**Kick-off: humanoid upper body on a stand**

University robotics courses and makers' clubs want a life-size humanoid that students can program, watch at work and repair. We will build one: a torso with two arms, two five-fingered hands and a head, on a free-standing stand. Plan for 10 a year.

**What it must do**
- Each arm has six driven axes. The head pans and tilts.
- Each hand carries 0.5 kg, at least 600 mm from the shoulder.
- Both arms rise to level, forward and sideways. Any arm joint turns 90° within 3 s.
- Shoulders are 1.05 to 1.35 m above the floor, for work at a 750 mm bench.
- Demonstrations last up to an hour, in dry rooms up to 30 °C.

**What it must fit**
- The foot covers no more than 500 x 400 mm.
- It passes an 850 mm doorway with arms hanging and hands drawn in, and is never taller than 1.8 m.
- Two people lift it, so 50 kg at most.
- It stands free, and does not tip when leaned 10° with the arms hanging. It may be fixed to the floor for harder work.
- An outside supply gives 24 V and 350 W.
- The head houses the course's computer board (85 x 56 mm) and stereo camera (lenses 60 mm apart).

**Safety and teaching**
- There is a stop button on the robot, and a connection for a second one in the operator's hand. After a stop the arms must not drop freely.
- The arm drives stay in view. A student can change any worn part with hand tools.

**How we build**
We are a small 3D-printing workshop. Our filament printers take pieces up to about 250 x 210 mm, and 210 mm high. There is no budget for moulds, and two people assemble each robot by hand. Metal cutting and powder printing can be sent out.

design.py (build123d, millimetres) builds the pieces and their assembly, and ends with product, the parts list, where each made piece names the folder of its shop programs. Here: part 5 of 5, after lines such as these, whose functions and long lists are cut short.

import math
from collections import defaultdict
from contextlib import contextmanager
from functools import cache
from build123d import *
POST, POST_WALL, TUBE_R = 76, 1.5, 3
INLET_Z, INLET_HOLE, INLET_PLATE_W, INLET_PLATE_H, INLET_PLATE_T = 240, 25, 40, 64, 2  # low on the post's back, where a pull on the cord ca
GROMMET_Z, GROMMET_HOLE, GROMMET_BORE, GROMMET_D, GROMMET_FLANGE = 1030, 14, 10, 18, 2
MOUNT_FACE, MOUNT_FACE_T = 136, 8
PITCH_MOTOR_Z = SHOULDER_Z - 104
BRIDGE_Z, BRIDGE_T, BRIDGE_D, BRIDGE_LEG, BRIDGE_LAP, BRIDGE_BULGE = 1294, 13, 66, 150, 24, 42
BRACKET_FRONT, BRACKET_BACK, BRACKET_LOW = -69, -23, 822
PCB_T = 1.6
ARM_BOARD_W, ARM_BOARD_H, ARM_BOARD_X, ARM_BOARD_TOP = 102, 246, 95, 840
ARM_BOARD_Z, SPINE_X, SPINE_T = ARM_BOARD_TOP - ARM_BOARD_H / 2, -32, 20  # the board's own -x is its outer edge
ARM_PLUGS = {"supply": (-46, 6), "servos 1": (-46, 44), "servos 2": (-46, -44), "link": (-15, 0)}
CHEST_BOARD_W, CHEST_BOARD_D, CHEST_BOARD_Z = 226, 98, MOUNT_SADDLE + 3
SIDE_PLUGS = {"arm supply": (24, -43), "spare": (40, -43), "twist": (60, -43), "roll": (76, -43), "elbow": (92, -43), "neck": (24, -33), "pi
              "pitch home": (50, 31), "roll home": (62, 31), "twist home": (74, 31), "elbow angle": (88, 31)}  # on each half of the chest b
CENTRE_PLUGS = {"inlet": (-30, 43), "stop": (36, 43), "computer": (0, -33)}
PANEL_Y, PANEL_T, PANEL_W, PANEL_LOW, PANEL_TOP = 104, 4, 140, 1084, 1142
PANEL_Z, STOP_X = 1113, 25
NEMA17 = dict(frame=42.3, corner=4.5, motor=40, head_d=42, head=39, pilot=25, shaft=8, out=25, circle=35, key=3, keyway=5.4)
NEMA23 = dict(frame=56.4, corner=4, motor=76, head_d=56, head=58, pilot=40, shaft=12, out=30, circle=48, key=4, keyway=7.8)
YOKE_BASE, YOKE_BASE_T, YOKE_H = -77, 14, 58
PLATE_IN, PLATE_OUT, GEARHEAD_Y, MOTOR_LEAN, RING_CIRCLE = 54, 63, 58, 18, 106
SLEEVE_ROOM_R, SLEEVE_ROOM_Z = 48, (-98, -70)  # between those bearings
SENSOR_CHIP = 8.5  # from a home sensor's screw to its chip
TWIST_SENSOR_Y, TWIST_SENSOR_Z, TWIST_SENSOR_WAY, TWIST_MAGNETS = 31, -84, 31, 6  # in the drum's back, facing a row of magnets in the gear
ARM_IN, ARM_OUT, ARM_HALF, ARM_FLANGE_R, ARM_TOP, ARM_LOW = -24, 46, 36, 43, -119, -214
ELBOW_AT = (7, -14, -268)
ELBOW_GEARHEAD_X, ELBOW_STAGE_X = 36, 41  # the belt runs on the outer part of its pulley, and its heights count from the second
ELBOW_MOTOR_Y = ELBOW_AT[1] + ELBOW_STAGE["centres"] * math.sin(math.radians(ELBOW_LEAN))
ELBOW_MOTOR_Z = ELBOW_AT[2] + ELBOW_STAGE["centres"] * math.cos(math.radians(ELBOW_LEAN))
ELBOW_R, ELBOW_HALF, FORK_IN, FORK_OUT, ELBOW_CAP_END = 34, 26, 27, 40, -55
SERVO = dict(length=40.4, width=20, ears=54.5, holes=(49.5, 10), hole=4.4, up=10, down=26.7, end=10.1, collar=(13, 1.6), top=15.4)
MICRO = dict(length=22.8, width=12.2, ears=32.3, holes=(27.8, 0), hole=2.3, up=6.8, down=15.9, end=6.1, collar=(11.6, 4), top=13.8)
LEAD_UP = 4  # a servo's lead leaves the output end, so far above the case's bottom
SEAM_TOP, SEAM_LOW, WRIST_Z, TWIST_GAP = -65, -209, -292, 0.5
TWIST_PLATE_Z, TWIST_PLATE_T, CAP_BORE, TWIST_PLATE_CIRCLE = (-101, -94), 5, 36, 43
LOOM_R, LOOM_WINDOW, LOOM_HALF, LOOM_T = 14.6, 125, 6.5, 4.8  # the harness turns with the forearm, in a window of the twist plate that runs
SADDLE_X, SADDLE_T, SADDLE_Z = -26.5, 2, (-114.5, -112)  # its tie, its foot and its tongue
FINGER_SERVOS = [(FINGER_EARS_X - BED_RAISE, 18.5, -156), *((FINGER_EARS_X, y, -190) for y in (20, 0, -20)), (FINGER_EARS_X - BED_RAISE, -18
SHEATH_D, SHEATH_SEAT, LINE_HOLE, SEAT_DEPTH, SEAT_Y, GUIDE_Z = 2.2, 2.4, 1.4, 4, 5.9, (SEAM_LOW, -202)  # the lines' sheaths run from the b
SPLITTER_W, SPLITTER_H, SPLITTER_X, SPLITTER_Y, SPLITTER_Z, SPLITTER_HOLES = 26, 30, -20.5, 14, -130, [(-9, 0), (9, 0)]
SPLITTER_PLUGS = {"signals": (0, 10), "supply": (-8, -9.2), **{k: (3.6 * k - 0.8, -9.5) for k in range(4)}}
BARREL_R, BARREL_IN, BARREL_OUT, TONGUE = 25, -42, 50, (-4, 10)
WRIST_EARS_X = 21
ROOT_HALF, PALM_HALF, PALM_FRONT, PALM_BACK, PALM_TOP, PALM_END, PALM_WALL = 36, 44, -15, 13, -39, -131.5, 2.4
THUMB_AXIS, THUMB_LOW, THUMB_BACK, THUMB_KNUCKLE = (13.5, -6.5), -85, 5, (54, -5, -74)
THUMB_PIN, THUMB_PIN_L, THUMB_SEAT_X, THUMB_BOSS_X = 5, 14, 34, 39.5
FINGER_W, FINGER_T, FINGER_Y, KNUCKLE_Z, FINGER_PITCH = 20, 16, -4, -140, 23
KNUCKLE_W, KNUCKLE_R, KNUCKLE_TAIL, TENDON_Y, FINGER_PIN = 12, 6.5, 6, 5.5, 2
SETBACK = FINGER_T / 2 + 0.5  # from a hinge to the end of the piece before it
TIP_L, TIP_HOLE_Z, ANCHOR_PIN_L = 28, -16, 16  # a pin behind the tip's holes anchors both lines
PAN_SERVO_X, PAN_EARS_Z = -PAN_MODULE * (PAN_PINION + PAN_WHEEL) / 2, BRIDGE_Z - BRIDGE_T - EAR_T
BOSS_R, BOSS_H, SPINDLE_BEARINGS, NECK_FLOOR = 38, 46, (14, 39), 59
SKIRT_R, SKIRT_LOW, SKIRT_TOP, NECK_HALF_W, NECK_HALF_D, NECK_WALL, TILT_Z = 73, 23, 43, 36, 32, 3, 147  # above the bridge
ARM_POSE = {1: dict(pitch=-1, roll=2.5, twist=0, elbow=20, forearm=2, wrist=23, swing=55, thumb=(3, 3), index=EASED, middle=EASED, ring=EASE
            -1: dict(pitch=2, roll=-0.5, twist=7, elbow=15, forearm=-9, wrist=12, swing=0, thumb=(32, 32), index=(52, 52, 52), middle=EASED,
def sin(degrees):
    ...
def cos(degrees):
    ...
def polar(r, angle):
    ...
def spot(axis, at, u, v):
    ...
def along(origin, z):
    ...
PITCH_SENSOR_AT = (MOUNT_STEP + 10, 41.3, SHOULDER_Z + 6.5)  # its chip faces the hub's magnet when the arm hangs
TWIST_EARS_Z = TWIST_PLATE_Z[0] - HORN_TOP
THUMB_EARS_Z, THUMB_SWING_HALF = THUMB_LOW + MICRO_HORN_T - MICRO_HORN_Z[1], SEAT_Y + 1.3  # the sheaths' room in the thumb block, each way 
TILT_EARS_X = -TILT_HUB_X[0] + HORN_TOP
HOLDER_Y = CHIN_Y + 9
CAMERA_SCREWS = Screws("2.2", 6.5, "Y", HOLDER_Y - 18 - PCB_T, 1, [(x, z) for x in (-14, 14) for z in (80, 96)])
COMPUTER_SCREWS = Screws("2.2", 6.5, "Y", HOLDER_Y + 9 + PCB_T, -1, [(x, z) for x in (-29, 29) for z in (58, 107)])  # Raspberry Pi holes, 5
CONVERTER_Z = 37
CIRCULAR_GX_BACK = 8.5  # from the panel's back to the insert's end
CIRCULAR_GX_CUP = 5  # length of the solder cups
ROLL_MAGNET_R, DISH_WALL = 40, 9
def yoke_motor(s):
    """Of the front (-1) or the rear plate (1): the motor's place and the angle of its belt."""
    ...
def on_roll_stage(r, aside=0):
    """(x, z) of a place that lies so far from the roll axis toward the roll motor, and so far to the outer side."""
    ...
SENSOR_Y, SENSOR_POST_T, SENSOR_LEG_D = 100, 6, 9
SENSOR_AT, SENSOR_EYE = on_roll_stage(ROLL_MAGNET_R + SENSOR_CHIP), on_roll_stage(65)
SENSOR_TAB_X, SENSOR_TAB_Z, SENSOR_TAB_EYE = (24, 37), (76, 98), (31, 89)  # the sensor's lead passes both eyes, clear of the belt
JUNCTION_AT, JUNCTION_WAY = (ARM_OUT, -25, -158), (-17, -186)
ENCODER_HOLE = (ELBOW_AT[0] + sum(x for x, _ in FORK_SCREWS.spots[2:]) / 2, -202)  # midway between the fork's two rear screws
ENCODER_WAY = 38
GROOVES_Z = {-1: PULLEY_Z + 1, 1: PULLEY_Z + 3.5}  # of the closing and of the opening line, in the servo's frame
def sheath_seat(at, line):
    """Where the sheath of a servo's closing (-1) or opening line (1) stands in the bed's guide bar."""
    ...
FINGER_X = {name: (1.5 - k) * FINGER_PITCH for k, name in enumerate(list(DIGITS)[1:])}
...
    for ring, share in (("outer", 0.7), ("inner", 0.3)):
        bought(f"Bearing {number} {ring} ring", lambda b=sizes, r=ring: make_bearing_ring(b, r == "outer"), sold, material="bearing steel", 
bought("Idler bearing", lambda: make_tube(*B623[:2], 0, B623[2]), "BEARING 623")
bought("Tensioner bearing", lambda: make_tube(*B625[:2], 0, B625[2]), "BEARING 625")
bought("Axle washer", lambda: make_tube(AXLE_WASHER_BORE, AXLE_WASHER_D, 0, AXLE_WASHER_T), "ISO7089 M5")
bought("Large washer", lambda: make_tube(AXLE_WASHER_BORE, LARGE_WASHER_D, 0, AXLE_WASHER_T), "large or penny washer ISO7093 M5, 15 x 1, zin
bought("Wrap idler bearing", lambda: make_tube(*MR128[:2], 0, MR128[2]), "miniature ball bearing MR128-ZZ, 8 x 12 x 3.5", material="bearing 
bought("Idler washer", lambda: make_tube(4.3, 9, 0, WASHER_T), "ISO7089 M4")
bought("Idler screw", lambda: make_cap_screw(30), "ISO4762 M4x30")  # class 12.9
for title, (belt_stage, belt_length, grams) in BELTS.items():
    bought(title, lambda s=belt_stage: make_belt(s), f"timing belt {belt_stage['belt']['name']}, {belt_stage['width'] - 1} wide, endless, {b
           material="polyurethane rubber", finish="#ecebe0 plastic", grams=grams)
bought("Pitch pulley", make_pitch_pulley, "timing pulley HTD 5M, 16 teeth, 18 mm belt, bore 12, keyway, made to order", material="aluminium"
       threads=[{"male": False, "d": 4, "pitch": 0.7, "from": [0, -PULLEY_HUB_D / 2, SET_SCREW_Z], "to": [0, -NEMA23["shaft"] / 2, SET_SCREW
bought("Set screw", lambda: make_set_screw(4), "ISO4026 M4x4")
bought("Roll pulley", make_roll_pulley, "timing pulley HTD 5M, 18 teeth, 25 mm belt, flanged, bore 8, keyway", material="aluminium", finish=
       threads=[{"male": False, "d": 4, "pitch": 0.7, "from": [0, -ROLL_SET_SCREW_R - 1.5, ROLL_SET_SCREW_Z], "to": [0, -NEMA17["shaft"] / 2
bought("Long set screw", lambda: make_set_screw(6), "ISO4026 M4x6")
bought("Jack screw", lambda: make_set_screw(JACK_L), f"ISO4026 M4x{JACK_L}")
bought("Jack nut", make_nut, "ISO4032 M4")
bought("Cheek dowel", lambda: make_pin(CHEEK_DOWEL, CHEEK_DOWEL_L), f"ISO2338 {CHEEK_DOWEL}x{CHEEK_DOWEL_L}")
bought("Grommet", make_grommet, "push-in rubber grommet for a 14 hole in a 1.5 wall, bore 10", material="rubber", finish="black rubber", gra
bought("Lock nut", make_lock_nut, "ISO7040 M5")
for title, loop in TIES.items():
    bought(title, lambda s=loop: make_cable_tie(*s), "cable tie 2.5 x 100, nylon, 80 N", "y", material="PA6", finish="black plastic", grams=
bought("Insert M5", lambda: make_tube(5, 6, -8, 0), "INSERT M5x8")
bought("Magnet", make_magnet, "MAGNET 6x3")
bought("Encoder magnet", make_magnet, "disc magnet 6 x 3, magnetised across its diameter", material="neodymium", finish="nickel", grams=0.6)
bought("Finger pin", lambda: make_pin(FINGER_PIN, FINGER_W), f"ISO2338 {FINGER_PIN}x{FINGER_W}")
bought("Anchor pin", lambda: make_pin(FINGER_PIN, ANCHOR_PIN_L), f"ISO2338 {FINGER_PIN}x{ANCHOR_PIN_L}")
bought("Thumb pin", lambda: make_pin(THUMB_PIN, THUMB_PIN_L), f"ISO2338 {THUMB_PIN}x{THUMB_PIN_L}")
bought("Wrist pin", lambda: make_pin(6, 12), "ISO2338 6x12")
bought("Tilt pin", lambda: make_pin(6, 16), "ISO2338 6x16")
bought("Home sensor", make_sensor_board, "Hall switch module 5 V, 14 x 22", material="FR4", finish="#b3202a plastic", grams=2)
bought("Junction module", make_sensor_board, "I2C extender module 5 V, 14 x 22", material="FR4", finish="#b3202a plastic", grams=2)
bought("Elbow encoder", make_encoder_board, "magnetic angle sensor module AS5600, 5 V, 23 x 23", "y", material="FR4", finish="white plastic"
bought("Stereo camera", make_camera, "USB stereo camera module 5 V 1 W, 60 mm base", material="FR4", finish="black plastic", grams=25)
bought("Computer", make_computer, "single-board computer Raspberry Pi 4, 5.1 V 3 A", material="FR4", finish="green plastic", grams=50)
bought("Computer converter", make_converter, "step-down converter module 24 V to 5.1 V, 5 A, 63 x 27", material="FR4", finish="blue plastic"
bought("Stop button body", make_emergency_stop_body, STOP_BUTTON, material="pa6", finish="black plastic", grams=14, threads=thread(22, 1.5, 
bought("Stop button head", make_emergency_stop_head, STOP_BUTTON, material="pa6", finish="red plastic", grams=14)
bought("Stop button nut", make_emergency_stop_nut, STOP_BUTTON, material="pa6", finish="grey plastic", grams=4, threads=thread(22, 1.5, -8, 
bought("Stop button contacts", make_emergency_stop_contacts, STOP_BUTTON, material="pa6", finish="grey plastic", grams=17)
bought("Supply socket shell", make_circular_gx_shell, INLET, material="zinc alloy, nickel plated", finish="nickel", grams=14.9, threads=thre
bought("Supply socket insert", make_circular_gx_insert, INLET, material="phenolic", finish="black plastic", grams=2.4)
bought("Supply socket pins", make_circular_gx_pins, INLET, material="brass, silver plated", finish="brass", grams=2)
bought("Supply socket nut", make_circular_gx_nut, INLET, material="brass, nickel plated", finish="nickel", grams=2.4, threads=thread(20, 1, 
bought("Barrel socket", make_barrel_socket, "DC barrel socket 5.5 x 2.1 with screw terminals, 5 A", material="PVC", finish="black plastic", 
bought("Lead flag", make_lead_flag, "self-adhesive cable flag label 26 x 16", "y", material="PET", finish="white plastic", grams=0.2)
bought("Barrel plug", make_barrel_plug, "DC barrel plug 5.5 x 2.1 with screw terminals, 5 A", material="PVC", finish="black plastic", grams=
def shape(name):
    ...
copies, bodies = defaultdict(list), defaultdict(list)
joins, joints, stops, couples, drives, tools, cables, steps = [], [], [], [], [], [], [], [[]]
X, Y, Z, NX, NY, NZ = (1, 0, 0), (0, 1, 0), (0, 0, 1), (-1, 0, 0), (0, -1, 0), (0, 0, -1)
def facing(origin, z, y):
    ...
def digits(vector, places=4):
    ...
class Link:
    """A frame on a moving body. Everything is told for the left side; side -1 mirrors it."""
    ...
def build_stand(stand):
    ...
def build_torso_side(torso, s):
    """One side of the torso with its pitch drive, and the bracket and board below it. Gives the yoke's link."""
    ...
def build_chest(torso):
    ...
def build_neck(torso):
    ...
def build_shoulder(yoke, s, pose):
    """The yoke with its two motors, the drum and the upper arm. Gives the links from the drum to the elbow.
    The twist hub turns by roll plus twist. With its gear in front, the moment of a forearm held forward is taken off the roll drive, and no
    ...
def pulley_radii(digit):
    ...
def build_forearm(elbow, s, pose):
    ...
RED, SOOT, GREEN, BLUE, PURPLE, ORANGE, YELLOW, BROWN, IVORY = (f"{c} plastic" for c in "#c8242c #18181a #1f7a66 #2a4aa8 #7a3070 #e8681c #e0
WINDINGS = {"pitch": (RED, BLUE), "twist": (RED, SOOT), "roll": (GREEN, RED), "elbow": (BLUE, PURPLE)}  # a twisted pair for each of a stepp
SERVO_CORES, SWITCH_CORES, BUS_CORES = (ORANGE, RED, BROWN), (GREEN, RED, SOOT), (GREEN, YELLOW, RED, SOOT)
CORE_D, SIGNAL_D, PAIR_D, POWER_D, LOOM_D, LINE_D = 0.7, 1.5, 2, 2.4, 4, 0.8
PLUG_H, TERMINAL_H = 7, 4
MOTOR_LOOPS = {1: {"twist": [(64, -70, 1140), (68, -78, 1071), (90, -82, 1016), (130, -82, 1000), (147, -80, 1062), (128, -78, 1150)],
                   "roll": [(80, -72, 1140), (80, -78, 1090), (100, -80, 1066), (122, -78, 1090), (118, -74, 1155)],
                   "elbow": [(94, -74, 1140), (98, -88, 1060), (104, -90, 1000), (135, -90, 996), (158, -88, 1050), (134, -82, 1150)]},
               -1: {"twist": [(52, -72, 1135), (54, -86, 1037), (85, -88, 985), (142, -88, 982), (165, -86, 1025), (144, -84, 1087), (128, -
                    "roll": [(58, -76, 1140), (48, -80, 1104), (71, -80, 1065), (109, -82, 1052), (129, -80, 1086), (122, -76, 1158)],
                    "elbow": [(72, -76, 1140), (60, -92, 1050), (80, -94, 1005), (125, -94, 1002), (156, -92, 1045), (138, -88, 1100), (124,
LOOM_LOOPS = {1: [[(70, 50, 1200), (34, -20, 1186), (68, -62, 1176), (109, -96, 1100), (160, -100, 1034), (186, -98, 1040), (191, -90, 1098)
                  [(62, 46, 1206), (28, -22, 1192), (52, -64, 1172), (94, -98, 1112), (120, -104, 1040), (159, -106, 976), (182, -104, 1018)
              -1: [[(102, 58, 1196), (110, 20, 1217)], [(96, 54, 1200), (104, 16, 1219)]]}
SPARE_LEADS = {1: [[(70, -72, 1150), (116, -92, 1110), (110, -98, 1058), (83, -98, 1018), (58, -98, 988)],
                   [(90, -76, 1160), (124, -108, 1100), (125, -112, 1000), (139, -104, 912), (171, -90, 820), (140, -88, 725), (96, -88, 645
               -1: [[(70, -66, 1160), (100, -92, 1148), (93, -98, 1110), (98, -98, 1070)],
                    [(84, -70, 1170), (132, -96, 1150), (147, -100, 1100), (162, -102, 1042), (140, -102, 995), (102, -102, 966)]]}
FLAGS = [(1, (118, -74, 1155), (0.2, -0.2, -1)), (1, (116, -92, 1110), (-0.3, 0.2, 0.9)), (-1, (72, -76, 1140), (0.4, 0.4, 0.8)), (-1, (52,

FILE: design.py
def lead(d, colours, *runs):
    """Cores side by side, through points that are given link by link."""
    path = [(link.body, Vector(link.point(p))) for link, *points in runs for p in points]
    legs = [b - a for (_, a), (_, b) in zip(path, path[1:])]
    ways = [(a / a.length ** 2 + b / b.length ** 2).normalized() for a, b in zip(legs[:1] + legs, legs + legs[-1:])]
    across = [Plane((0, 0, 0), z_dir=ways[0]).x_dir]
    for way in ways[1:]:
        across.append((across[-1] - way * across[-1].dot(way)).normalized())
    for k, colour in enumerate(colours):
        shift = (k - (len(colours) - 1) / 2) * d
        cables.append({"d": d, "finish": colour, "through": [[body, digits(p + side * shift, 2), digits(way, 3)] for (body, p), way, side in zip(path, ways, across)]})


def off_plug(name, high=6):
    """The first two points of a lead that rises from a plug of the chest board."""
    x, y = (SIDE_PLUGS | CENTRE_PLUGS)[name]
    return [(x, y, CHEST_BOARD_Z + PCB_T + h) for h in (PLUG_H, PLUG_H + high)]


def off_terminal(name, aside=0):
    """The same for a screw terminal at its front or rear edge."""
    x, y = (SIDE_PLUGS | CENTRE_PLUGS)[name]
    return [(x + aside, y + math.copysign(out, y), CHEST_BOARD_Z + PCB_T + TERMINAL_H) for out in (4, 9)]


def off_arm_board(name, side):
    """And for a terminal at an arm board's outer edge."""
    x, y = ARM_PLUGS[name]
    return [(ARM_BOARD_X - x + out, BRACKET_BACK + PCB_T + TERMINAL_H, ARM_BOARD_Z + side * y) for out in (4, 12)]


def barrel(link, name, at, toward):
    """A plug or socket at a lead's end. Gives the lead's last two points."""
    way = (Vector(toward) - Vector(at)).normalized()
    link.step([link.at(along(at, way)).copy(name)], -way, 15)
    return [tuple(Vector(at) - way * 8), at]


def coupling(link, start, toward):
    """A plug in its socket, in the run of a lead. Gives the points before and after it."""
    end = tuple(Vector(start) + (Vector(toward) - Vector(start)).normalized() * 62.5)
    return barrel(link, "Barrel socket", start, end), barrel(link, "Barrel plug", end, start)[::-1]


def wire_torso(torso, neck, head):
    left, right = torso, Link(torso.body, side=-1)

    def up_the_post(x, z):
        """From a pin of the supply socket, up inside the post and out through the grommet."""
        cup, out = POST / 2 - CIRCULAR_GX_BACK - CIRCULAR_GX_CUP, GROMMET_Z + z / 2
        return (x, cup, INLET_Z + z), (x, cup - 6, INLET_Z + z), *((x, 6 + z, h) for h in (INLET_Z + 25, INLET_Z + 60, GROMMET_Z - 70, GROMMET_Z - 30)), (x / 2, 28, out), (x / 2, POST / 2 + 6, out)

    for s, colour in ((1, RED), (-1, SOOT)):
        lead(3, [colour], (torso, *up_the_post(s * 3.9, 3.9), (s * 2 - 10, 70, 1050), (s * 2.5 - 26, 78, 1100), (s * 2.5 - 30, 72, 1140), *off_terminal("inlet", s * 2.5)[::-1]))
    # the stop loop: from the board through the button, out by the socket's two other pins to a stop in the operator's hand, and back
    button = lambda s: [(STOP_X + s * x, PANEL_Y - 39, PANEL_Z) for x in (14, 23)]
    lead(SIGNAL_D, [YELLOW], (torso, *button(1), (STOP_X + 27, 65, 1130), (STOP_X + 12, 63, 1150), *off_terminal("stop", 2.5)[::-1]))
    lead(SIGNAL_D, [YELLOW], (torso, *up_the_post(-3.9, -3.9), (-4, 68, 1046), (-6, 74, 1095), *button(-1)[::-1]))
    lead(SIGNAL_D, [YELLOW], (torso, *up_the_post(3.9, -3.9), (0, 70, 1046), (-10, 80, 1100), (0, 74, 1138), (STOP_X - 3, 63, 1152), *off_terminal("stop", -2.5)[::-1]))
    # 24 V to each arm board by a lead of its own; the left one's comes down on the right, and crosses the post
    before, after = coupling(right, (204, 0, 878), (191, -5, 828))
    lead(POWER_D, [RED, SOOT], (right, *off_terminal("arm supply"), (23, -62, 1166), (22, -48, 1186), (50, 30, 1192), (100, 82, 1160), (134, 84, 1040), (186, 24, 940), *before))
    lead(POWER_D, [RED, SOOT], (right, *after, (172, -8, 812), (160, -6, 842), (146, -2, 828), (168, -10, 735), *off_arm_board("supply", -1)[::-1]))
    before, after = coupling(left, (27, -76, 712), (89, -70, 690))
    lead(POWER_D, [RED, SOOT], (left, *off_terminal("arm supply"), (21, -62, 1164), (12, -48, 1181)), (right, (36, 36, 1186), (84, 86, 1156), (102, 88, 1040), (112, 30, 930), (104, -2, 868), (88, -44, 860), (78, -74, 846), (28, -80, 756)),
         (left, *before))
    lead(POWER_D, [RED, SOOT], (left, *after, (150, -61, 703), (196, -50, 736), (203, -26, 735), (180, -17, 724), *off_arm_board("supply", 1)[::-1]))
    for link in (left, right):
        for k, (*points, end, toward) in enumerate(SPARE_LEADS[link.side]):
            lead(PAIR_D, [RED, SOOT], (link, *off_terminal("spare", k - 0.5), *points, *barrel(link, "Barrel plug", end, toward)))
    for side, at, way in FLAGS:
        link = (left if side > 0 else right).at(Pos(*at))
        link.at(facing((0, 0, 0), Vector(way).cross(Vector(X)).normalized() * (-1 if way[2] > 0 else 1), way)).put("Lead flag", Z, 5)
    # neck and head
    pan = (PAN_SERVO_X + SERVO["end"], 0, PAN_EARS_Z - SERVO["down"] + LEAD_UP)
    lead(1.2, SERVO_CORES, (right, *off_plug("neck"), (40, -22, 1200), (26, -4, 1240)), (torso, (pan[0] + 5, *pan[1:]), pan))
    spindle = lambda x, y: ((torso, (x, y, BRIDGE_Z - BRIDGE_T - 4)), (neck, (x, y, 5), (x, y, NECK_FLOOR + 3)))
    x, z = TILT_EARS_X + SERVO["down"] - LEAD_UP, TILT_Z + SERVO["end"]
    lead(1.2, SERVO_CORES, (torso, *off_plug("neck"), (14, -15, 1225)), *spindle(3, -2), (neck, (x, -15, 108), (x, -16, z - 4), (x, -9, z + 7), (x, 0, z + 4), (x, 0, z)))
    y, column = COMPUTER_SCREWS.head, lambda v: (neck, (8, v, 100), (12, v, TILT_Z), (10, v, TILT_Z + 14), (3, v, TILT_Z + 27), (2, v, TILT_Z + 38))
    lead(3, [SOOT], (torso, *off_plug("computer"), (-3, -16, 1225)), *spindle(-2.5, -1), column(-1), (head, (0, 14, 75), (-12, -10, 108), (-14, y + 14, 106), (-14, y, 106)))
    terminal = lambda s: [(s * x, y + 8, CONVERTER_Z) for x in (22, 28)]
    lead(SIGNAL_D, [RED, SOOT], (torso, *off_plug("computer", 9), (1, -12, 1225)), *spindle(0, 3.5), column(3), (head, (4, 6, 62), (24, -24, 62), (36, y + 18, CONVERTER_Z + 6), *terminal(1)[::-1]))
    lead(PAIR_D, [RED, SOOT], (head, *terminal(-1), (-40, y + 10, 56), (-38, y + 12, 98), (-24, y + 12, 106), (-24, y, 106)))
    lead(3, [SOOT], (head, (54.5, y + 8, 82), (62, y + 8, 82), (74, y + 6, 104), (48, y - 6, 126), (10, HOLDER_Y - 10, 126), (0, CAMERA_SCREWS.head + 1, 108), (0, CAMERA_SCREWS.head + 1, 100)))

def wire_arm(torso, yoke, drum, arm, cap, forearm, hand, thumb, chains, pulleys):
    s = torso.side

    def pitch_way(y, z):
        """A lane of the hollow pitch shaft, and on up the yoke's cable way."""
        x = YOKE_BASE + 9.5 - z
        return yoke, (-158, y, z), (-146, y, z), (-86, y, z), (x - 3, y, z + 4), (x, y, 18), (x, y, YOKE_H - 10), (x, y, YOKE_H)

    def over_rear(x, z=0):
        """A lane from the cable way round the roll belt, and into the roll hub."""
        return yoke, (x - 76 + z, 24, 84 - z), (x - 78 + z, 62, 82 - z), (x - 74 + z, 100 - z, 60), (x - 50, 120 - z, 30 - x), (x - 14, 118 - z, 6 - x + z), (x, 98, z), (x, 48, z)

    def arm_way(x, y):
        return (drum, (x, y * 5, -9), (x, y, -36)), (arm, (x, y, ARM_TOP))

    def from_front(name):
        x, y, z = off_plug(name)[1]
        return torso, *off_plug(name), (x, y - 13, z + 8), *MOTOR_LOOPS[s][name], (106, -60, 1196), (104, -28, 1216)

    def from_rear(name, y):
        return torso, *off_plug(name, 12), (SIDE_PLUGS[name][0] / 2 + 62, y, 1208)

    plug = (MOUNT_FACE + 5 - NEMA23["head"] - NEMA23["motor"], NEMA23["frame"] / 2 + 8, PITCH_MOTOR_Z)
    lead(PAIR_D, WINDINGS["pitch"], (torso, *off_plug("pitch"), (46, 54, 1172), (30, 56, 1168) if s < 0 else (18, 56, 1170), (plug[0] + 3, 54, 1140), (plug[0], 50, 1120), (plug[0], plug[1] + 4, plug[2]), plug))
    x, y, z = PITCH_SENSOR_AT
    lead(CORE_D, SWITCH_CORES, (torso, *off_plug("pitch home"), (90, 36, 1186), (x - 4, y, 1186), (x + 3, y, z - 18), (x + 3, y, z - 10)))
    x, y = ARM_PLUGS["link"]
    link = [(ARM_BOARD_X - x, BRACKET_BACK + PCB_T + h, ARM_BOARD_Z + y) for h in (PLUG_H + 8, PLUG_H)]
    lead(SIGNAL_D, [BLUE, PURPLE, SOOT], (torso, *off_plug("link"), (80, 56, 1174), (92, 78, 1150), (112, 80, 1040), (132, 25, 930), (133, 12, 850), (115, 10, 745), *link))

    # the shoulder's two motors and its home sensors
    (x, z), _ = yoke_motor(-1)
    y, z = NEMA17["head"] + NEMA17["motor"] - 5 - GEARHEAD_Y, z + NEMA17["frame"] / 2 + 8
    lead(PAIR_D, WINDINGS["twist"], from_front("twist"), pitch_way(5, -2), (yoke, (-58, 8, 102), (-30, y, z + 5), (x - 12, y, z + 11), (x, y, z + 4), (x, y, z)))
    lead(PAIR_D, WINDINGS["roll"], from_front("roll"), pitch_way(0.5, -2), (yoke, (-60, -6, 102), (-x - 14, -y, z + 9), (-x, -y, z + 4), (-x, -y, z)))
    eye, (u, v), back = lambda at, *levels: [spot("Y", y, *at) for y in levels], SENSOR_TAB_EYE, SENSOR_Y + SENSOR_POST_T
    lead(CORE_D, SWITCH_CORES, from_rear("roll home", 6), pitch_way(-6.5, -2),
         (yoke, (-65, -4, 74), (-60, 20, 104), (-20, 34, 116), (22, 48, 110), (u, SENSOR_Y - 12, v + 2), *eye(SENSOR_TAB_EYE, SENSOR_Y, back), (u + 12, back + 6, v - 8), (56, back + 4, 58), (34, back + 6, 44),
          (0, back + 8, 56), *eye(SENSOR_EYE, back, SENSOR_Y), *(spot("Y", SENSOR_Y - 3, *on_roll_stage(ROLL_MAGNET_R + SENSOR_CHIP + r)) for r in (13.5, 10))))
    x, y, z, way = SENSOR_CHIP + 10, TWIST_SENSOR_Y - 3, TWIST_SENSOR_Z, TWIST_SENSOR_WAY
    lead(CORE_D, SWITCH_CORES, from_rear("twist home", 12), pitch_way(8.8, -2), over_rear(0, -5),
         (drum, (6, 39, -7), (24, 39, -17), (way + 2, way + 3, -31), *((way, way, h) for h in (-45, -58, SLEEVE_ROOM_Z[1] - 2)), (x + 9, y + 1, z + 3), (x + 3, y, z), (x, y, z)))

    # the elbow's motor and angle sensor: over the front plate, into the twist hub and down the twist gear
    over_front = lambda x: (yoke, (x - 58, -18, 92), (x - 40, -48, 100), (x - 24, -80, 84), (x - 20, -98, 48), (x - 8, -100, 14), (x, -87, 1), (x, -45, 0))
    plug = (ELBOW_GEARHEAD_X + 5 - NEMA17["head"] - NEMA17["motor"], ELBOW_MOTOR_Y + NEMA17["frame"] / 2 + 8, ELBOW_MOTOR_Z)
    lead(PAIR_D, WINDINGS["elbow"], from_front("elbow"), pitch_way(-4.5, 3), over_front(0), *arm_way(3, -5),
         (arm, (8, -15, -133), (8, -20.5, -149), (5, -28, -157), (4, -39, -155), (-12, -44, -146), (-40, -30, -134), (-54, 0, -146), (-50, 40, -156), (plug[0], plug[1] + 6, plug[2]), plug))
    x, y, z = JUNCTION_AT
    u, v = JUNCTION_WAY
    out = {k: [(30, u + k, v + k), (x - 2, u + k, v + k), (x + 3, y + 3 + k, z - 19), (x + 3, y + k, z - 14), (x + 3, y + k, z - 10)] for k in (-1, 1)}
    lead(CORE_D, BUS_CORES, from_rear("elbow angle", 0), pitch_way(-3.5, -2), over_front(3.5), *arm_way(8, -3), (arm, (16, -8, -131), (22, -19, -146), (22, -19, -176), *out[-1]))
    fork = arm.at(Pos(*ELBOW_AT))
    x = -FORK_OUT - 2
    lead(CORE_D, BUS_CORES, (arm, *out[1][::-1], (18, -10, -194), *(spot("Y", y, *ENCODER_HOLE) for y in (12, ARM_HALF + 2))), (fork, (-4, 63, 64), (-24, 62, 57), (x - 1, 50, 42), *((x, *polar(r, ENCODER_WAY)) for r in (ELBOW_R + 1, 22)), (-FORK_OUT, *polar(12, ENCODER_WAY))))

    # the servos: for each splitter a white cable with four signals, and two cores of 1 mm2 with its 6 V. They pass over the rear plate, into the roll hub,
    # down the arm and into the forearm's cap. There they lie in a slack half turn, 20 longer than the ends of the forearm's twist need.
    def to_forearm(y, across, layer=0):
        x, z = layer - math.sqrt(LOOM_R ** 2 - across ** 2), SADDLE_Z[1] + LOOM_T / 2 - layer
        bend = [(SADDLE_X + (x - SADDLE_X) * cos(a), across, z + (x - SADDLE_X) * (1 - sin(a))) for a in (0, 45, 90)]
        return (over_rear(y), (drum, (y, 16, -8), (y, 4, -36)),
                (arm, (-3, y, ARM_TOP + 6), (-9, y, -128), (ARM_IN, y, -133), (-48, y + 2, -134), (-66, y + 12, -162), (-62, y + 30, -215), (-30 + y, y + 56, -226)),
                (cap, (y, 40, 30), (y, 24, 8), (y, 22, -24), (0.6 * y - 2, 24.5 + 0.6 * across, -45), (8 + y / 5 + layer, across - 6, -67)),
                (forearm, (layer - 2, across - 9.5, -80), (x, across, TWIST_PLATE_Z[1] + 2), *bend, (SADDLE_X - 4, across, z)))

    def on_splitter(side, plug, high, more=6):
        """The last two points of a lead that ends on the front (-1) or the rear splitter (1)."""
        u, v = SPLITTER_PLUGS[plug]
        return [(SPLITTER_X - PCB_T - h, side * SPLITTER_Y - s * u, SPLITTER_Z + v) for h in (high + more, high)]

    for k, hang in enumerate(([(181, -8, 762), (222, 8, 778), (226, 22, 815), (197, 42, 873)], [(190, -6, 664), (223, 10, 692), (230, 26, 790), (192, 48, 880)])):
        side = 1 - 2 * k
        poles = lambda aside: [(x, y, z + side * aside) for x, y, z in off_arm_board(f"servos {k + 1 if s > 0 else 2 - k}", s)]
        lead(LOOM_D, [IVORY], (torso, *poles(-5), *hang, (150 - 5 * k, 74, 960), (128 - 5 * k, 88, 1040), (112 - 5 * k, 88, 1150), *LOOM_LOOPS[s][k]),
             pitch_way(3.4 + side * 2.3, 3), *to_forearm(side * 2.05, side * 2.05), (forearm, (-41, side * 5, -112), *on_splitter(side, "signals", PLUG_H)))
        for n, colour in enumerate((RED, SOOT)):
            lane, out = side * (5.3 + 2.45 * n), 5 * k + POWER_D * n
            start = poles(12.5 - 5 * n)
            *_, (x, y, z) = end = on_splitter(side, "supply", 10, 4)
            lead(POWER_D, [colour], (torso, *start, (164 + out, 0, start[0][2] + 30), (150 + out, 50, 900), (128 + out, 78, 1036), (114 + out, 78, 1150), (106 + out, 58, 1196), (108 + out, 24, 1214)),
                 pitch_way(side * 9.2, 4.2 - 2.6 * n), *to_forearm(lane, side * (LOOM_HALF - POWER_D / 2), (0.5 - n) * POWER_D), (forearm, (-41 + 2 * n, lane * 0.9, -115), (-42, y * 0.8, -129), *((u, v, w + 2 - 4 * n) for u, v, w in end)))
    tap = lambda side, k: on_splitter(side, k, 12, 3)[::-1]
    x, z = -SERVO["end"], TWIST_EARS_Z - SERVO["down"] + LEAD_UP
    lead(0.9, SERVO_CORES, (forearm, *tap(-1, 0), (-37, -4, -149), (-24, 0, -148.5), (x - 7, 0, z - 1), (x, 0, z)))
    for k, ((u, v, w), side, pins) in enumerate(zip(FINGER_SERVOS, (1, 1, -1, -1, -1), (1, 2, 1, 2, 3))):
        u, w = u + MICRO["down"] - LEAD_UP, w - MICRO["end"]
        behind = [(u + 11, v * 0.8, w + 12), (u + 9, v * 0.85, w)] if 0 < k < 4 else [(u + 11, v * 1.1, w + 2)]
        lead(0.9, SERVO_CORES, (forearm, *tap(side, pins), (-30, side * 29, -143), (-8, side * 38, -136 - k), (10, side * 38, -136 - k), (26 if 0 < k < 4 else 19, side * 24, -143 - k),
                                *behind, (u + 5, v, w - 4.2), (u + 1, v, w - 3), (u, v, w)))
    wrist, beside = forearm.at(Pos(0, 0, WRIST_Z)), SERVO["width"] / 2 + 0.7
    near, far = -SERVO["end"] - 0.7, SERVO["length"] - SERVO["end"] + 0.7
    for k, colour in enumerate(SERVO_CORES):  # it lies flat against the servo's case
        x, v = WRIST_EARS_X + SERVO["down"] - 5 + 0.9 * k, 0.9 * (k - 1)
        round_case = [(0, far + 3), (1.5, far), (4, far), (beside - 2, far), (beside, far - 2), (beside, far - 5), (beside, near + 5), (beside, near + 2), (beside - 2, near), (4, near), (2, near - 0.3), (0, near - 0.5), (0, near + 0.7)]
        lead(0.9, [colour], (forearm, *((a, b, c + v) for a, b, c in tap(1, 0)), (-38, 4 + v, -152), (-31, 2 + v, -196), (-30, 2 + v, -209)),
             (wrist, (-12, v, 58), (0, v, 45), (16, v, 44), (x - 8, 0, 43 + v), (x, 0, far + 6), *((x, y, z) for y, z in round_case)))
    end = (THUMB_AXIS[0] - MICRO["end"], THUMB_AXIS[1], THUMB_EARS_Z - MICRO["down"] + LEAD_UP)
    lead(0.9, SERVO_CORES, (forearm, *tap(1, 3), (-39, 8, -152), (-32, 8, -205)), (wrist, (-31, 4, 32), (-30, 3.5, 0)), (hand, (-22, 3, -26), (-21, 3, -54), (-8, -4, -98), (end[0] - 5, *end[1:]), end))

    # the tendons: for each digit a braided line that shuts it (-1) and a nylon line that opens it (1), which gives a little as the two arms change.
    # From the bed to the palm each runs in a coiled steel sheath with a PTFE liner.
    for k, (name, chain) in enumerate(chains.items()):
        for j, radius in zip((-1, 1), pulley_radii(name)):
            (u, v), x, y = sheath_seat(FINGER_SERVOS[k], j), -13.4 - 2.3 * k, j * TENDON_Y
            sheath = [(forearm, (u, v, GUIDE_Z[0] + SEAT_DEPTH), (u, v, GUIDE_Z[0] - 3)), (wrist, ((u + x) / 2 - 1, v * 0.55, 56), (x - 3, v / 5 + j, 32), (x - 2, j * 1.2, 2)),
                      (hand, (x, j * 1.2 - 1, -BARREL_R - 2), (x, j * 1.2 - 1, PALM_TOP - 12))]
            if name == "thumb":
                z, mouth = THUMB_KNUCKLE[2] + j * SEAT_Y, THUMB_KNUCKLE[1]
                sheath += [(hand, (-8, 3, z + 6), (1, 4, z - 1.6 * j), (THUMB_AXIS[0] - 6, 2.4, z - 1.6 * j)), (thumb, (THUMB_AXIS[0] + 6, mouth + 1.5, z - 1.6 * j), (THUMB_SEAT_X - 4, mouth, z), (THUMB_SEAT_X + SEAT_DEPTH, mouth, z))]
                runs = [(thumb, (THUMB_KNUCKLE[0] - SETBACK, mouth, z))]
            else:
                finger, mouth = FINGER_X[name], FINGER_Y + j * SEAT_Y
                if name == "index":  # behind the thumb's servo
                    way = [(-8, 4 + 1.2 * j, -84), (12, 4.5 + 2 * j, -98), (finger - 3, 3 + 1.2 * j, -107)]
                elif name == "middle":  # beside it and under it
                    way = [(-9, mouth, -92), (-2, mouth, -110), (finger - 5, mouth, -116)]
                else:
                    way = [((x + finger) / 2 + 1, mouth, -86), (max(finger, -28), mouth, -108)]
                sheath += [(hand, *way, (finger, mouth, PALM_FLOOR + 2), (finger, mouth, PALM_FLOOR - SEAT_DEPTH))]
                runs = [(hand, (finger, mouth, PALM_END))]
            for (link, length), angle in zip(chain, ARM_POSE[s][name]):
                runs += [(link.at(Rot(angle / 2, 0, 0)), (0, y, 0))] if j > 0 else []
                loop = [spot("X", j * LINE_D / 2, j * side, TIP_HOLE_Z + rise) for side, rise in (polar((FINGER_PIN + LINE_D) / 2, a) for a in (0, -90, -180, -250))] + [(j * LINE_D / 2, j * 2.5, TIP_HOLE_Z + 1.8)]
                runs += [(link, (0, y, -SETBACK), *(loop if link is chain[-1][0] else [(0, y, SETBACK - length)]))]
            lead(SHEATH_D, ["steel"], *sheath)
            lead(LINE_D, [IVORY], (pulleys[name][0], (0, -j * radius, GROOVES_Z[j])), (forearm, (u, v, GUIDE_Z[1])), *sheath, *runs)


def build():
    torso = Link("stand")
    build_stand(torso)
    sides = {s: Link("stand", side=side) for s, side in (("left", 1), ("right", -1))}
    yokes = {s: build_torso_side(link, s) for s, link in sides.items()}
    build_chest(torso)
    wire_torso(torso, *build_neck(torso))
    for s, yoke in yokes.items():
        drum, arm, elbow = build_shoulder(yoke, s, ARM_POSE[yoke.side])
        wire_arm(sides[s], yoke, drum, arm, *build_forearm(elbow, s, ARM_POSE[yoke.side]))


def placed(name):
    return [place * shape(name) for place in copies[name]]


if __name__ == "__main__":
    build()
    assembly = Compound(children=[
        *placed("Base plate"),  # Base plate
        *placed("Post"),  # Post
        *placed("Brace"),  # Brace
        *placed("Deck"),  # Deck
        *placed("Grommet"),  # Grommet
        *placed("Inlet plate"),  # Inlet plate
        *placed("Left motor mount"),  # Left motor mount
        *placed("Insert M5"),  # Insert M5
        *placed("Pitch motor"),  # Pitch motor
        *placed("Pitch motor gearhead"),  # Pitch motor gearhead
        *placed("Pitch motor shaft"),  # Pitch motor shaft
        *placed("Pitch motor plug"),  # Pitch motor plug
        *placed("Screw M4x16"),  # Screw M4x16
        *placed("Pitch pulley"),  # Pitch pulley
        *placed("Set screw"),  # Set screw
        *placed("Tensioner"),  # Tensioner
        *placed("Lock nut"),  # Lock nut
        *placed("Large washer"),  # Large washer
        *placed("Axle washer"),  # Axle washer
        *placed("Tensioner roller"),  # Tensioner roller
        *placed("Tensioner bearing"),  # Tensioner bearing
        *placed("Screw M5x50"),  # Screw M5x50
        *placed("Screw M5x30"),  # Screw M5x30
        *placed("Screw 4.2x25"),  # Screw 4.2x25
        *placed("Home sensor"),  # Home sensor
        *placed("Screw 2.9x8"),  # Screw 2.9x8
        *placed("Inner cheek"),  # Inner cheek
        *placed("Cheek dowel"),  # Cheek dowel
        *placed("Outer cheek"),  # Outer cheek
        *placed("Screw 3.5x25"),  # Screw 3.5x25
        *placed("Bearing 6814 outer ring"),  # Bearing 6814 outer ring
        *placed("Bearing 6814 inner ring"),  # Bearing 6814 inner ring
        *placed("Pitch shaft"),  # Pitch shaft
        *placed("Pitch hub"),  # Pitch hub
        *placed("Screw 3.5x32"),  # Screw 3.5x32
        *placed("Magnet"),  # Magnet
        *placed("Screw 4.2x45"),  # Screw 4.2x45
        *placed("Pitch belt"),  # Pitch belt
        *placed("Screw M5x12"),  # Screw M5x12
        *placed("Left rear bracket"),  # Left rear bracket
        *placed("Left board bracket"),  # Left board bracket
        *placed("Left notched block"),  # Left notched block
        *placed("Screw 2.9x16"),  # Screw 2.9x16
        *placed("Left board spine"),  # Left board spine
        *placed("Arm board"),  # Arm board
        *placed("Screw 2.9x9.5"),  # Screw 2.9x9.5
        *placed("Screw 2.9x50"),  # Screw 2.9x50
        *placed("Screw M5x25"),  # Screw M5x25
        *placed("Right motor mount"),  # Right motor mount
        *placed("Right rear bracket"),  # Right rear bracket
        *placed("Right board bracket"),  # Right board bracket
        *placed("Right notched block"),  # Right notched block
        *placed("Right board spine"),  # Right board spine
        *placed("Chest board"),  # Chest board
        *placed("Rear panel"),  # Rear panel
        *placed("Stop button body"),  # Stop button body
        *placed("Stop button head"),  # Stop button head
        *placed("Stop button nut"),  # Stop button nut
        *placed("Stop button contacts"),  # Stop button contacts
        *placed("Supply socket shell"),  # Supply socket shell
        *placed("Supply socket insert"),  # Supply socket insert
        *placed("Supply socket pins"),  # Supply socket pins
        *placed("Supply socket nut"),  # Supply socket nut
        *placed("Screw 3.5x13"),  # Screw 3.5x13
        *placed("Left bridge"),  # Left bridge
        *placed("Right bridge"),  # Right bridge
        *placed("Servo"),  # Servo
        *placed("Servo horn"),  # Servo horn
        *placed("Pan pinion"),  # Pan pinion
        *placed("Screw M3x8"),  # Screw M3x8
        *placed("Neck boss"),  # Neck boss
        *placed("Bearing 6806 outer ring"),  # Bearing 6806 outer ring
        *placed("Bearing 6806 inner ring"),  # Bearing 6806 inner ring
        *placed("Pan wheel"),  # Pan wheel
        *placed("Neck front"),  # Neck front
        *placed("Bearing 626 outer ring"),  # Bearing 626 outer ring
        *placed("Bearing 626 inner ring"),  # Bearing 626 inner ring
        *placed("Neck rear"),  # Neck rear
        *placed("Screw 3.5x19"),  # Screw 3.5x19
        *placed("Screw 3.5x9.5"),  # Screw 3.5x9.5
        *placed("Tilt hub"),  # Tilt hub
        *placed("Screw M3x6"),  # Screw M3x6
        *placed("Tilt pin"),  # Tilt pin
        *placed("Screw 2.9x25"),  # Screw 2.9x25
        *placed("Head jaw"),  # Head jaw
        *placed("Camera holder"),  # Camera holder
        *placed("Stereo camera"),  # Stereo camera
        *placed("Screw 2.2x6.5"),  # Screw 2.2x6.5
        *placed("Computer"),  # Computer
        *placed("Computer converter"),  # Computer converter
        *placed("Screw 2.9x13"),  # Screw 2.9x13
        *placed("Screw 2.2x13"),  # Screw 2.2x13
        *placed("Head crown"),  # Head crown
        *placed("Visor"),  # Visor
        *placed("Barrel socket"),  # Barrel socket
        *placed("Barrel plug"),  # Barrel plug
        *placed("Lead flag"),  # Lead flag
        *placed("Yoke base"),  # Yoke base
        *placed("Left front plate"),  # Left front plate
        *placed("Twist bearing cover"),  # Twist bearing cover
        *placed("Jack nut"),  # Jack nut
        *placed("Jack screw"),  # Jack screw
        *placed("Arm motor"),  # Arm motor
        *placed("Arm motor gearhead"),  # Arm motor gearhead
        *placed("Arm motor shaft"),  # Arm motor shaft
        *placed("Arm motor plug"),  # Arm motor plug
        *placed("Screw M4x12"),  # Screw M4x12
        *placed("Motor pulley"),  # Motor pulley
        *placed("Twist pulley"),  # Twist pulley
        *placed("Pulley bush"),  # Pulley bush
        *placed("Twist mitre gear"),  # Twist mitre gear
        *placed("Bearing 6810 outer ring"),  # Bearing 6810 outer ring
        *placed("Bearing 6810 inner ring"),  # Bearing 6810 inner ring
        *placed("Left upper arm"),  # Left upper arm
        *placed("Screw 4.2x32"),  # Screw 4.2x32
        *placed("Junction module"),  # Junction module
        *placed("Left arm cover"),  # Left arm cover
        *placed("Left elbow fork"),  # Left elbow fork
        *placed("Bearing 6808 outer ring"),  # Bearing 6808 outer ring
        *placed("Bearing 6808 inner ring"),  # Bearing 6808 inner ring
        *placed("Elbow bearing cover"),  # Elbow bearing cover
        *placed("Elbow drum"),  # Elbow drum
        *placed("Encoder magnet"),  # Encoder magnet
        *placed("Left elbow cheek"),  # Left elbow cheek
        *placed("Elbow cap"),  # Elbow cap
        *placed("Elbow encoder"),  # Elbow encoder
        *placed("Elbow hub"),  # Elbow hub
        *placed("Elbow belt"),  # Elbow belt
        *placed("Idler bearing"),  # Idler bearing
        *placed("Elbow idler bridge"),  # Elbow idler bridge
        *placed("Drum front"),  # Drum front
        *placed("Drum rear"),  # Drum rear
        *placed("Drive mitre gear"),  # Drive mitre gear
        *placed("Left rear plate"),  # Left rear plate
        *placed("Roll motor"),  # Roll motor
        *placed("Roll motor gearhead"),  # Roll motor gearhead
        *placed("Roll motor shaft"),  # Roll motor shaft
        *placed("Roll motor plug"),  # Roll motor plug
        *placed("Roll pulley"),  # Roll pulley
        *placed("Long set screw"),  # Long set screw
        *placed("Roll hub"),  # Roll hub
        *placed("Twist hub"),  # Twist hub
        *placed("Roll belt"),  # Roll belt
        *placed("Idler spacer"),  # Idler spacer
        *placed("Wrap idler bearing"),  # Wrap idler bearing
        *placed("Idler washer"),  # Idler washer
        *placed("Idler screw"),  # Idler screw
        *placed("Twist belt"),  # Twist belt
        *placed("Twist idler bridge"),  # Twist idler bridge
        *placed("Screw 2.9x32"),  # Screw 2.9x32
        *placed("Cable tie"),  # Cable tie
        *placed("Left sensor post"),  # Left sensor post
        *placed("Right sensor post"),  # Right sensor post
        *placed("Forearm cap"),  # Forearm cap
        *placed("Bearing housing"),  # Bearing housing
        *placed("Twist plate"),  # Twist plate
        *placed("Screw 2.9x19"),  # Screw 2.9x19
        *placed("Servo bed"),  # Servo bed
        *placed("Loom saddle"),  # Loom saddle
        *placed("Loom tie"),  # Loom tie
        *placed("Servo splitter"),  # Servo splitter
        *placed("Micro servo"),  # Micro servo
        *placed("Micro servo output"),  # Micro servo output
        *placed("Cross horn"),  # Cross horn
        *placed("Arm horn"),  # Arm horn
        *placed("Screw 2.2x8"),  # Screw 2.2x8
        *placed("Tendon pulley"),  # Tendon pulley
        *placed("Thumb pulley"),  # Thumb pulley
        *placed("Screw M2x12"),  # Screw M2x12
        *placed("Screw 2.2x4.5"),  # Screw 2.2x4.5
        *placed("Forearm outer shell"),  # Forearm outer shell
        *placed("Wrist cuff"),  # Wrist cuff
        *placed("Left palm"),  # Left palm
        *placed("Left thumb block"),  # Left thumb block
        *placed("Thumb pin"),  # Thumb pin
        *placed("Screw M2x6"),  # Screw M2x6
        *placed("Left hand root"),  # Left hand root
        *placed("Knuckle"),  # Knuckle
        *placed("Phalanx 40"),  # Phalanx 40
        *placed("Finger pin"),  # Finger pin
        *placed("Long pad"),  # Long pad
        *placed("Fingertip"),  # Fingertip
        *placed("Anchor pin"),  # Anchor pin
        *placed("Phalanx 37"),  # Phalanx 37
        *placed("Phalanx 24"),  # Phalanx 24
        *placed("Short pad"),  # Short pad
        *placed("Phalanx 29"),  # Phalanx 29
        *placed("Phalanx 30"),  # Phalanx 30
        *placed("Left hand back"),  # Left hand back
        *placed("Screw 2.2x9.5"),  # Screw 2.2x9.5
        *placed("Palm pad"),  # Palm pad
        *placed("Wrist pin"),  # Wrist pin
        *placed("Wrist barrel"),  # Wrist barrel
        *placed("Forearm end"),  # Forearm end
        *placed("Forearm inner shell"),  # Forearm inner shell
        *placed("Right front plate"),  # Right front plate
        *placed("Right upper arm"),  # Right upper arm
        *placed("Right arm cover"),  # Right arm cover
        *placed("Right elbow fork"),  # Right elbow fork
        *placed("Right elbow cheek"),  # Right elbow cheek
        *placed("Right rear plate"),  # Right rear plate
        *placed("Right palm"),  # Right palm
        *placed("Right thumb block"),  # Right thumb block
        *placed("Right hand root"),  # Right hand root
        *placed("Right hand back"),  # Right hand back
        *placed("Palm patch"),  # Palm patch
    ])

    product = {
        "name": "Humanoid upper body on a stand",
        "yearly": 10,

        "pieces": {name: PIECES[name][2] for name in copies},
        "bodies": bodies,
        "joins": joins,
        "joints": joints,
        "stops": stops,
        "couples": couples,
        "drives": drives,
        "tools": tools,
        # Rails, all sized for every servo stalled at once. 24 V, 14.6 A (13.5 A then): outside supply, socket low on the post, cores of 1.5 mm2, 15 A fuse on the chest board,
        #   then a transistor and a relay in series. The stop loop, which has a 0.2 A fuse of its own, opens both;
        #   the transistor comes on after the relay, and slowly, so that no contact closes on empty capacitors. Behind them: the eight stepper drivers,
        #   the neck's 6 V, 8 A converter (6.4 A stalled), and for each arm a 5 A fuse, a lead with a barrel coupling to its board (3.8 A stalled) and the spare plugs.
        #   On each arm board: 6 V, 2 x 8 A, each with a 7.5 A fuse, a standard and three micro servos (6.8 A stalled); and 5 V for its own controller, which a stop cuts too.
        #   Two transistors then part it from the bus.
        #   Taken before the stop, through a 2 A fuse: 5 V, 2 A for the chest board's two controllers and the sensors; and 24 V, 1.1 A to the head, where the computer has its own 5.1 V, 5 A converter.
        # Pitch, roll, twist and elbow steppers: one DRV8825 each on the chest board, set to 0.95, 1.07, 0.57 and 1.03 A at the sine's peak. At these currents the motors
        #   stall at their drives' peak torques, and a driver loses 0.85 W at most. Two twisted pairs run to each; those of roll and twist pass the hollow pitch shaft,
        #   the elbow's goes on through the twist hub and both mitre gears.
        # Three home sensors, the elbow's angle sensor and the drivers' fault line: inputs of that side's controller on the chest board, by leads beside those of the motors.
        #   The twist's sensor is in the drum, and so reads the twist alone; its lead passes the roll hub.
        # Forearm, wrist, thumb and five finger servos: the arm board's outputs, by the white cables to the two splitters in the forearm. Their 6 V comes by cores of its own,
        #   1.6 m of 1 mm2, which lose 0.4 V at 6.8 A. The arm board's controller takes its orders from the chest board, by the link lead.
        # Pan and tilt servos: the chest board's neck plugs. Computer and camera: serial line from the chest board, through the neck.
        # There are no brakes and no fans. On a stop, and when either controller sees a fault, the relay lays the drivers' rail on a resistor, so that the steppers let the arms down slowly.
        "cables": cables,
        "order": steps[0],
        "show": [
            {"move": {"pan": -35, "tilt": 12, "right pitch": 45, "right elbow": 45, "right forearm": 60, "right index 1": -50, "right thumb 1": -30}, "seconds": 1.4},
            {"move": {"right thumb swing": 60, "right thumb 1": 10, "right index 1": 5, "right middle 1": 55, "right ring 1": 55, "right little 1": 55, "right wrist": 20}, "seconds": 0.9},
            {"move": {"pan": 30, "tilt": -15, "right elbow": 80, "right twist": -30, "left pitch": 30, "left roll": 70, "left twist": 60, "left elbow": 75, "left forearm": -50, "left thumb swing": -50}, "seconds": 1.6},
            {"move": {"left wrist": -55, "left elbow": 45, "left middle 1": 70, "left ring 1": 70, "left little 1": 70, "left index 1": 30, "left thumb 1": 30, "right roll": 25}, "seconds": 0.9},
            {"move": {d["joint"]: 0 for d in drives}, "seconds": 1.6}],
        "spec": {"grams": 34000, "volts": 24, "watts": 350},
    }
